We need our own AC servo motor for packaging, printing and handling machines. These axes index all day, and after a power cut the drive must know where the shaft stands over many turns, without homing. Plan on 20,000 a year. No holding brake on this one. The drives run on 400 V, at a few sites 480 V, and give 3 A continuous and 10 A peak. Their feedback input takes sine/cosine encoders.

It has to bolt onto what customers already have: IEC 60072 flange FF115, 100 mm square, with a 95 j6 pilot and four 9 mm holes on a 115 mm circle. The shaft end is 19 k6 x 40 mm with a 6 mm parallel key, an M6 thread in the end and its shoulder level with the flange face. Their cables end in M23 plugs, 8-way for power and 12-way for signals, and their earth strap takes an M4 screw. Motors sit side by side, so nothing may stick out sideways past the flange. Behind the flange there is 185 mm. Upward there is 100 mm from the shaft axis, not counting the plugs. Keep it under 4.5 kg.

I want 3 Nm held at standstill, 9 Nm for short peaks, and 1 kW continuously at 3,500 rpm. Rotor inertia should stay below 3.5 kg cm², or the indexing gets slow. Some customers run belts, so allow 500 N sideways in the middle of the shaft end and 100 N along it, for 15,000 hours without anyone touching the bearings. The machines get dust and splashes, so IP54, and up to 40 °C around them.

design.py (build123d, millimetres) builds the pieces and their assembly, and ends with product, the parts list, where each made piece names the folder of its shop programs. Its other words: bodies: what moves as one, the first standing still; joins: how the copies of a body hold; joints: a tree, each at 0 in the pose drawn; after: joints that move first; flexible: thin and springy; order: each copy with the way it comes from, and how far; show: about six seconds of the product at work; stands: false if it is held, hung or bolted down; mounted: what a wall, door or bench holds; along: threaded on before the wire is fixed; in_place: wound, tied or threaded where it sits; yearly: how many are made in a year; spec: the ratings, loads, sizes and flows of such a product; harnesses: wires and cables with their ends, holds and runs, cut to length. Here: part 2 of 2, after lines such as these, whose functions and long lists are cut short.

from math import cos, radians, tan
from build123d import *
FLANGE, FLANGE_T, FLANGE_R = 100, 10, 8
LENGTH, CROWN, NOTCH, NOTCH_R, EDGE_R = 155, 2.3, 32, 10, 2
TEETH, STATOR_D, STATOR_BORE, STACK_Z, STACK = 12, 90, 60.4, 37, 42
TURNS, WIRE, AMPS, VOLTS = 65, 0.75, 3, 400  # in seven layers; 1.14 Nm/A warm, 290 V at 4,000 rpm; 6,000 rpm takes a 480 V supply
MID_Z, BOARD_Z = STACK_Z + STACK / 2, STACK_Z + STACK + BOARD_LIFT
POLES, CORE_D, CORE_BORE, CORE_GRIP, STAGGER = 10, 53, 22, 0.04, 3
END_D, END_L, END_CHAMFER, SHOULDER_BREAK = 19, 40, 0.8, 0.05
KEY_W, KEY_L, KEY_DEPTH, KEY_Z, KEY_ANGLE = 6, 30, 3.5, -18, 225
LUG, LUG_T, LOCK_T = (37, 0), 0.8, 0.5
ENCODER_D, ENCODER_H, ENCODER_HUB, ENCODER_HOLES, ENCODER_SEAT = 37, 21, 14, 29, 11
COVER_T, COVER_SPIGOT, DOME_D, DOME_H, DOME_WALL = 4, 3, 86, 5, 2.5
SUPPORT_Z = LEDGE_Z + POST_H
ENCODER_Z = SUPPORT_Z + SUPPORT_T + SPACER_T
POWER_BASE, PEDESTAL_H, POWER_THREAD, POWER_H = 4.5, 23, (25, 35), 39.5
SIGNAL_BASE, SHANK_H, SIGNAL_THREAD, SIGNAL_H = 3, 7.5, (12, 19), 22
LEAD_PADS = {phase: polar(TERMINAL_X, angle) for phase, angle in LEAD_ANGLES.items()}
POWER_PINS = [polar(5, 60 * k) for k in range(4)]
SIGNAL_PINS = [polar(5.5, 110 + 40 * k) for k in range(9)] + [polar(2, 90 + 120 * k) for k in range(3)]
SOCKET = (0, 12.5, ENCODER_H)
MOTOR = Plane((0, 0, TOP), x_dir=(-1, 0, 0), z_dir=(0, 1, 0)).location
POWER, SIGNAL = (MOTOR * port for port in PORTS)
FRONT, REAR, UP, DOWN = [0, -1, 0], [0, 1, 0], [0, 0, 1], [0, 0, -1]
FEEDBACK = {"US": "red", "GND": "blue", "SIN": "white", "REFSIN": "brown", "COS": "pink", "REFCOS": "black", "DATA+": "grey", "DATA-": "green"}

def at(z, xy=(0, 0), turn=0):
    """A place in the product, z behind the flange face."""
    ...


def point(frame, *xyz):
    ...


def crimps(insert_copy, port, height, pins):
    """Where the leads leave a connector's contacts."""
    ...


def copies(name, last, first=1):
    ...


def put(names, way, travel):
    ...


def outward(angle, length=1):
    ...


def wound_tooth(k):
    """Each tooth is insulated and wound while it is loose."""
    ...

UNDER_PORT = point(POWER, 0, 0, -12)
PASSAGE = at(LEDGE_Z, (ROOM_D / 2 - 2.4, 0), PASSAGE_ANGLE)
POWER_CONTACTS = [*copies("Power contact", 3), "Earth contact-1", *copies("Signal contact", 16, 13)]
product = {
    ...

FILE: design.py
    "bodies": {
        "stator": ["Housing-1"],
        "rotor": ["Shaft-1", "Key-1", *copies("Rotor core", 2), *copies("Magnet", 2 * POLES), "Rotor band-1",
                  "Front bearing inner-1", "Rear bearing inner-1", "Shaft circlip-1", "Encoder hub-1", "Centre screw-1"],
    },
    "joints": [{"name": "spin", "type": "hinge", "on": "stator", "moves": "rotor", "at": point(MOTOR, 0, 0, MID_Z), "axis": REAR}],
    "joins": [
        *[[tooth, "Stator yoke-1", "glue"] for tooth in copies("Stator tooth", TEETH)],  # the dovetail bears the load; epoxy fills its play
        ["Stator yoke-1", "Housing-1", "press"],  # shrunk in
        ["Stator pin-1", "Housing-1", "press"],
        *[[piece, "Housing-1", "glue"]  # locking sealant closes each hole through the wall
          for piece in ("Stator pin-1", *copies("Connector screw", 4), *copies("Short connector screw", 4))],
        *[[screw, "Housing-1", "glue"] for screw in copies("Shield screw", 4) + copies("Cover screw", 4)],  # thread lock
        *[[f"Support screw-{k + 1}", "Encoder-1" if k < 2 else "Rear shield-1", "glue"] for k in range(4)],  # thread lock
        *[[screw, "Rear shield-1", "glue"] for screw in copies("Retainer screw", 3)],  # thread lock
        ["Centre screw-1", "Shaft-1", "glue"],  # thread lock
        *[[f"Phase separator-{n}", f"Slot liner-{4 * n}", "glue"] for n in range(1, TEETH // 2 + 1)],  # impregnating resin
        *[[f"{piece}-{k + 1}", f"{end} insulator-{k + 1}", "glue"]  # impregnating resin
          for k in range(TEETH) for piece in ("Stator tooth", "Coil") for end in ("Front", "Rear")],
        *[join for k in range(2 * TEETH) for join in (
            [f"Slot liner-{k + 1}", f"Stator tooth-{k // 2 + 1}", "glue"],  # impregnating resin
            [f"Terminal pin-{k + 1}", f"Rear insulator-{k // 2 + 1}", "press"],
            [f"Terminal pin-{k + 1}", f"Coil-{k // 2 + 1}", "solder"],
            [f"Terminal pin-{k + 1}", "Connection ring-1", "solder"])],
        *[[piece, "Shaft-1", "press"] for piece in (*copies("Rotor core", 2), "Front bearing inner-1", "Rear bearing inner-1", "Key-1")],
        *[[f"Magnet-{k + 1}", other, "glue"] for k in range(2 * POLES) for other in (f"Rotor core-{k // POLES + 1}", "Rotor band-1")],
        *[[pin, "Power insert-1", "snap"] for pin in POWER_CONTACTS],
        *[[pin, "Signal insert-1", "snap"] for pin in copies("Signal contact", 12)],
    ],
    "harnesses": [
        {"name": "Power", "after": "@stator",
         "ends": {**{phase: {"board": "Connection ring-1", "ref": f"J{n}", "out": REAR, "after": "Connection ring-1"}
                     for n, phase in enumerate(LEAD_PADS, TEETH + 1)},
                  "pins": crimps("Power insert-1", POWER, POWER_H, POWER_PINS),
                  "earth": {"on": "Earth screw-1", "by": "ring M4", "at": point(MOTOR, *LUG, SUPPORT_Z), "out": UP, "row": REAR}},
         "holds": {"wall": {"by": "glue", "on": "Housing-1", "at": point(PASSAGE, 0, 0, 2), "along": REAR},  # silicone, in line with the notch
                   "fork": {"at": point(PASSAGE, -1.5, 0, -5), "along": REAR}},
         "runs": [*[[phase, length, "fork"] for phase, length in zip(LEAD_PADS, (28, 9, 24))],
                  {"via": ["fork", 7, "wall", 90, point(PASSAGE, -14, 0, 28), UNDER_PORT, "pins"], "cover": "white sleeve"},
                  {"via": ["earth", 105, UNDER_PORT, "pins"], "cover": "yellow sleeve"}],
         "wires": [["U", "U.1", "pins.1", "AWG20 PTFE black 600 V", AMPS], ["V", "V.1", "pins.4", "AWG20 PTFE brown 600 V", AMPS],
                   ["W", "W.1", "pins.3", "AWG20 PTFE grey 600 V", AMPS], ["PE", "earth.1", "pins.2", "AWG20 PTFE green-yellow"]]},
        {"name": "Feedback", "after": "Signal contact-1",
         "ends": {"encoder": {"on": "Encoder-1", "by": "JST GH 8", "at": point(at(ENCODER_Z), *SOCKET), "out": REAR, "row": [1, 0, 0],
                              "after": "Centre screw-1"},
                  "pins": crimps("Signal insert-1", SIGNAL, SIGNAL_H, SIGNAL_PINS[:8])},
         "holds": {"tie": {"tie": "Encoder-1", "at": point(at(ENCODER_Z, turn=170), ENCODER_D / 2 + 1.8, 0, ENCODER_H - 4), "along": FRONT,
                           "after": "Centre screw-1"}},
         "runs": [{"via": ["encoder", 32, "tie", 55, "pins"], "cover": "grey sleeve"}],  # twisted in pairs
         "wires": [[net, f"encoder.{n}", f"pins.{n}", f"AWG28 PTFE {colour}", 0.05] for n, (net, colour) in enumerate(FEEDBACK.items(), 1)]},
    ],
    "order": [
        {"put": ["Housing-1"]},
        put("Stator pin-1", DOWN, 15),
        {"group": "stator", "steps": [
            {"put": ["Stator yoke-1"]},
            *[step for k in range(TEETH) for step in (wound_tooth(k), put(f"@tooth {k + 1}", REAR, 85))],
            put(copies("Phase separator", TEETH // 2), REAR, 70),
            put("Connection ring-1", REAR, 15)]},
        put("@stator", REAR, 140),  # into the housing at 160 C, with a slot on the pin
        put("Shaft disc-1", REAR, 160),
        put("Wave washer-1", REAR, 160),
        put("Bearing O-ring-1", REAR, 160),
        {"group": "rotor", "steps": [
            {"put": ["Shaft-1"]},
            put("Rotor core-1", REAR, 100),
            put("Rotor core-2", REAR, 80),
            *[put(f"Magnet-{k + 1}", outward(360 / POLES * k + STAGGER * (k // POLES)), 20) for k in range(2 * POLES)],
            {"put": ["Rotor band-1"], "in_place": "wound"},  # then the rotor is balanced and magnetised
            put(["Front bearing inner-1", "Front bearing outer-1"], FRONT, 70),
            {"group": "shield", "steps": [
                {"put": ["Rear shield-1"]},
                put(["Rear bearing inner-1", "Rear bearing outer-1"], FRONT, 25),
                put("Bearing retainer-1", FRONT, 15),
                put(copies("Retainer screw", 3), FRONT, 15)]},
            put("@shield", REAR, 40),
            put("Shaft circlip-1", REAR, 25)]},
        put("@rotor", REAR, 200),
        put(copies("Shield screw", 4), REAR, 65),
        {"group": "power connector", "steps": [
            {"put": ["Power shell-1", "Power insert-1", "Earth spring-1"]},
            put(POWER_CONTACTS, DOWN, 45),  # with their leads on
            put("Barrel O-ring-1", UP, 25),
            put("Base O-ring-1", DOWN, 10)]},
        put("@power connector", UP, 20),
        {"group": "signal connector", "steps": [
            {"put": ["Signal shell-1", "Signal insert-1"]},
            put(copies("Signal contact", 12), DOWN, 30),  # with their leads on
            put("Base O-ring-2", DOWN, 10)]},
        put("@signal connector", UP, 20),
        put(copies("Connector screw", 4) + copies("Short connector screw", 4), UP, 50),
        put("Earth lock washer-1", REAR, 55),
        put("Earth screw-1", REAR, 55),
        {"group": "encoder", "steps": [
            {"put": ["Encoder-1", "Encoder hub-1"]},
            put(copies("Encoder spacer", 2), FRONT, 10),
            put("Torque support-1", FRONT, 10),
            put(copies("Support washer", 2), FRONT, 10),
            put(copies("Support screw", 2), FRONT, 15)]},
        put("@encoder", REAR, 50),
        put(copies("Support washer", 4, 3), REAR, 50),
        put(["Centre screw-1", *copies("Support screw", 4, 3)], REAR, 50),
        {"group": "cover", "steps": [{"put": ["Rear cover-1"]}, put("Cover O-ring-1", FRONT, 10)]},
        put("@cover", REAR, 15),
        put(copies("Cover screw", 4), REAR, 20),
        {"put": ["Key-1"], "path": [outward(KEY_ANGLE, KEY_W), [0, -END_L, 0]]},
    ],
    "show": [{"move": {"spin": 180}, "seconds": 1.2}, {"move": {"spin": 90}, "seconds": 0.8},
             {"move": {"spin": 1440}, "seconds": 4, "steady": True}],
    "stands": False,
    "mounted": ["Housing-1"],
    "spec": {
        "volts": VOLTS, "watts": 1300,  # from a servo drive, which has the fuses and limits the winding's heat
        "ip": 54,  # with both plugs screwed on
        "grams": 3640,  # as drawn, with its leads
        "size": [FLANGE, END_L + LENGTH + COVER_T + DOME_H, FLANGE + POWER_H],
        "mates": [["Shaft-1", "keyed shaft 19", point(MOTOR, 0, 0, KEY_Z), FRONT], ["Housing-1", "PCD 115"],
                  ["Power shell-1", "M23x1"], ["Signal shell-1", "M23x1"]],
        "work": [{"drive": "spin", "by": "motor", "out": "spin", "travel": 360, "newtons": 3400, "rated": 10800}],
        "loads": [{"joint": "spin", "newton_metres": 10.8},
                  {"on": "Shaft-1", "newtons": 600, "way": DOWN, "at": point(MOTOR, 0, 0, -END_L / 2)}],
    },
}
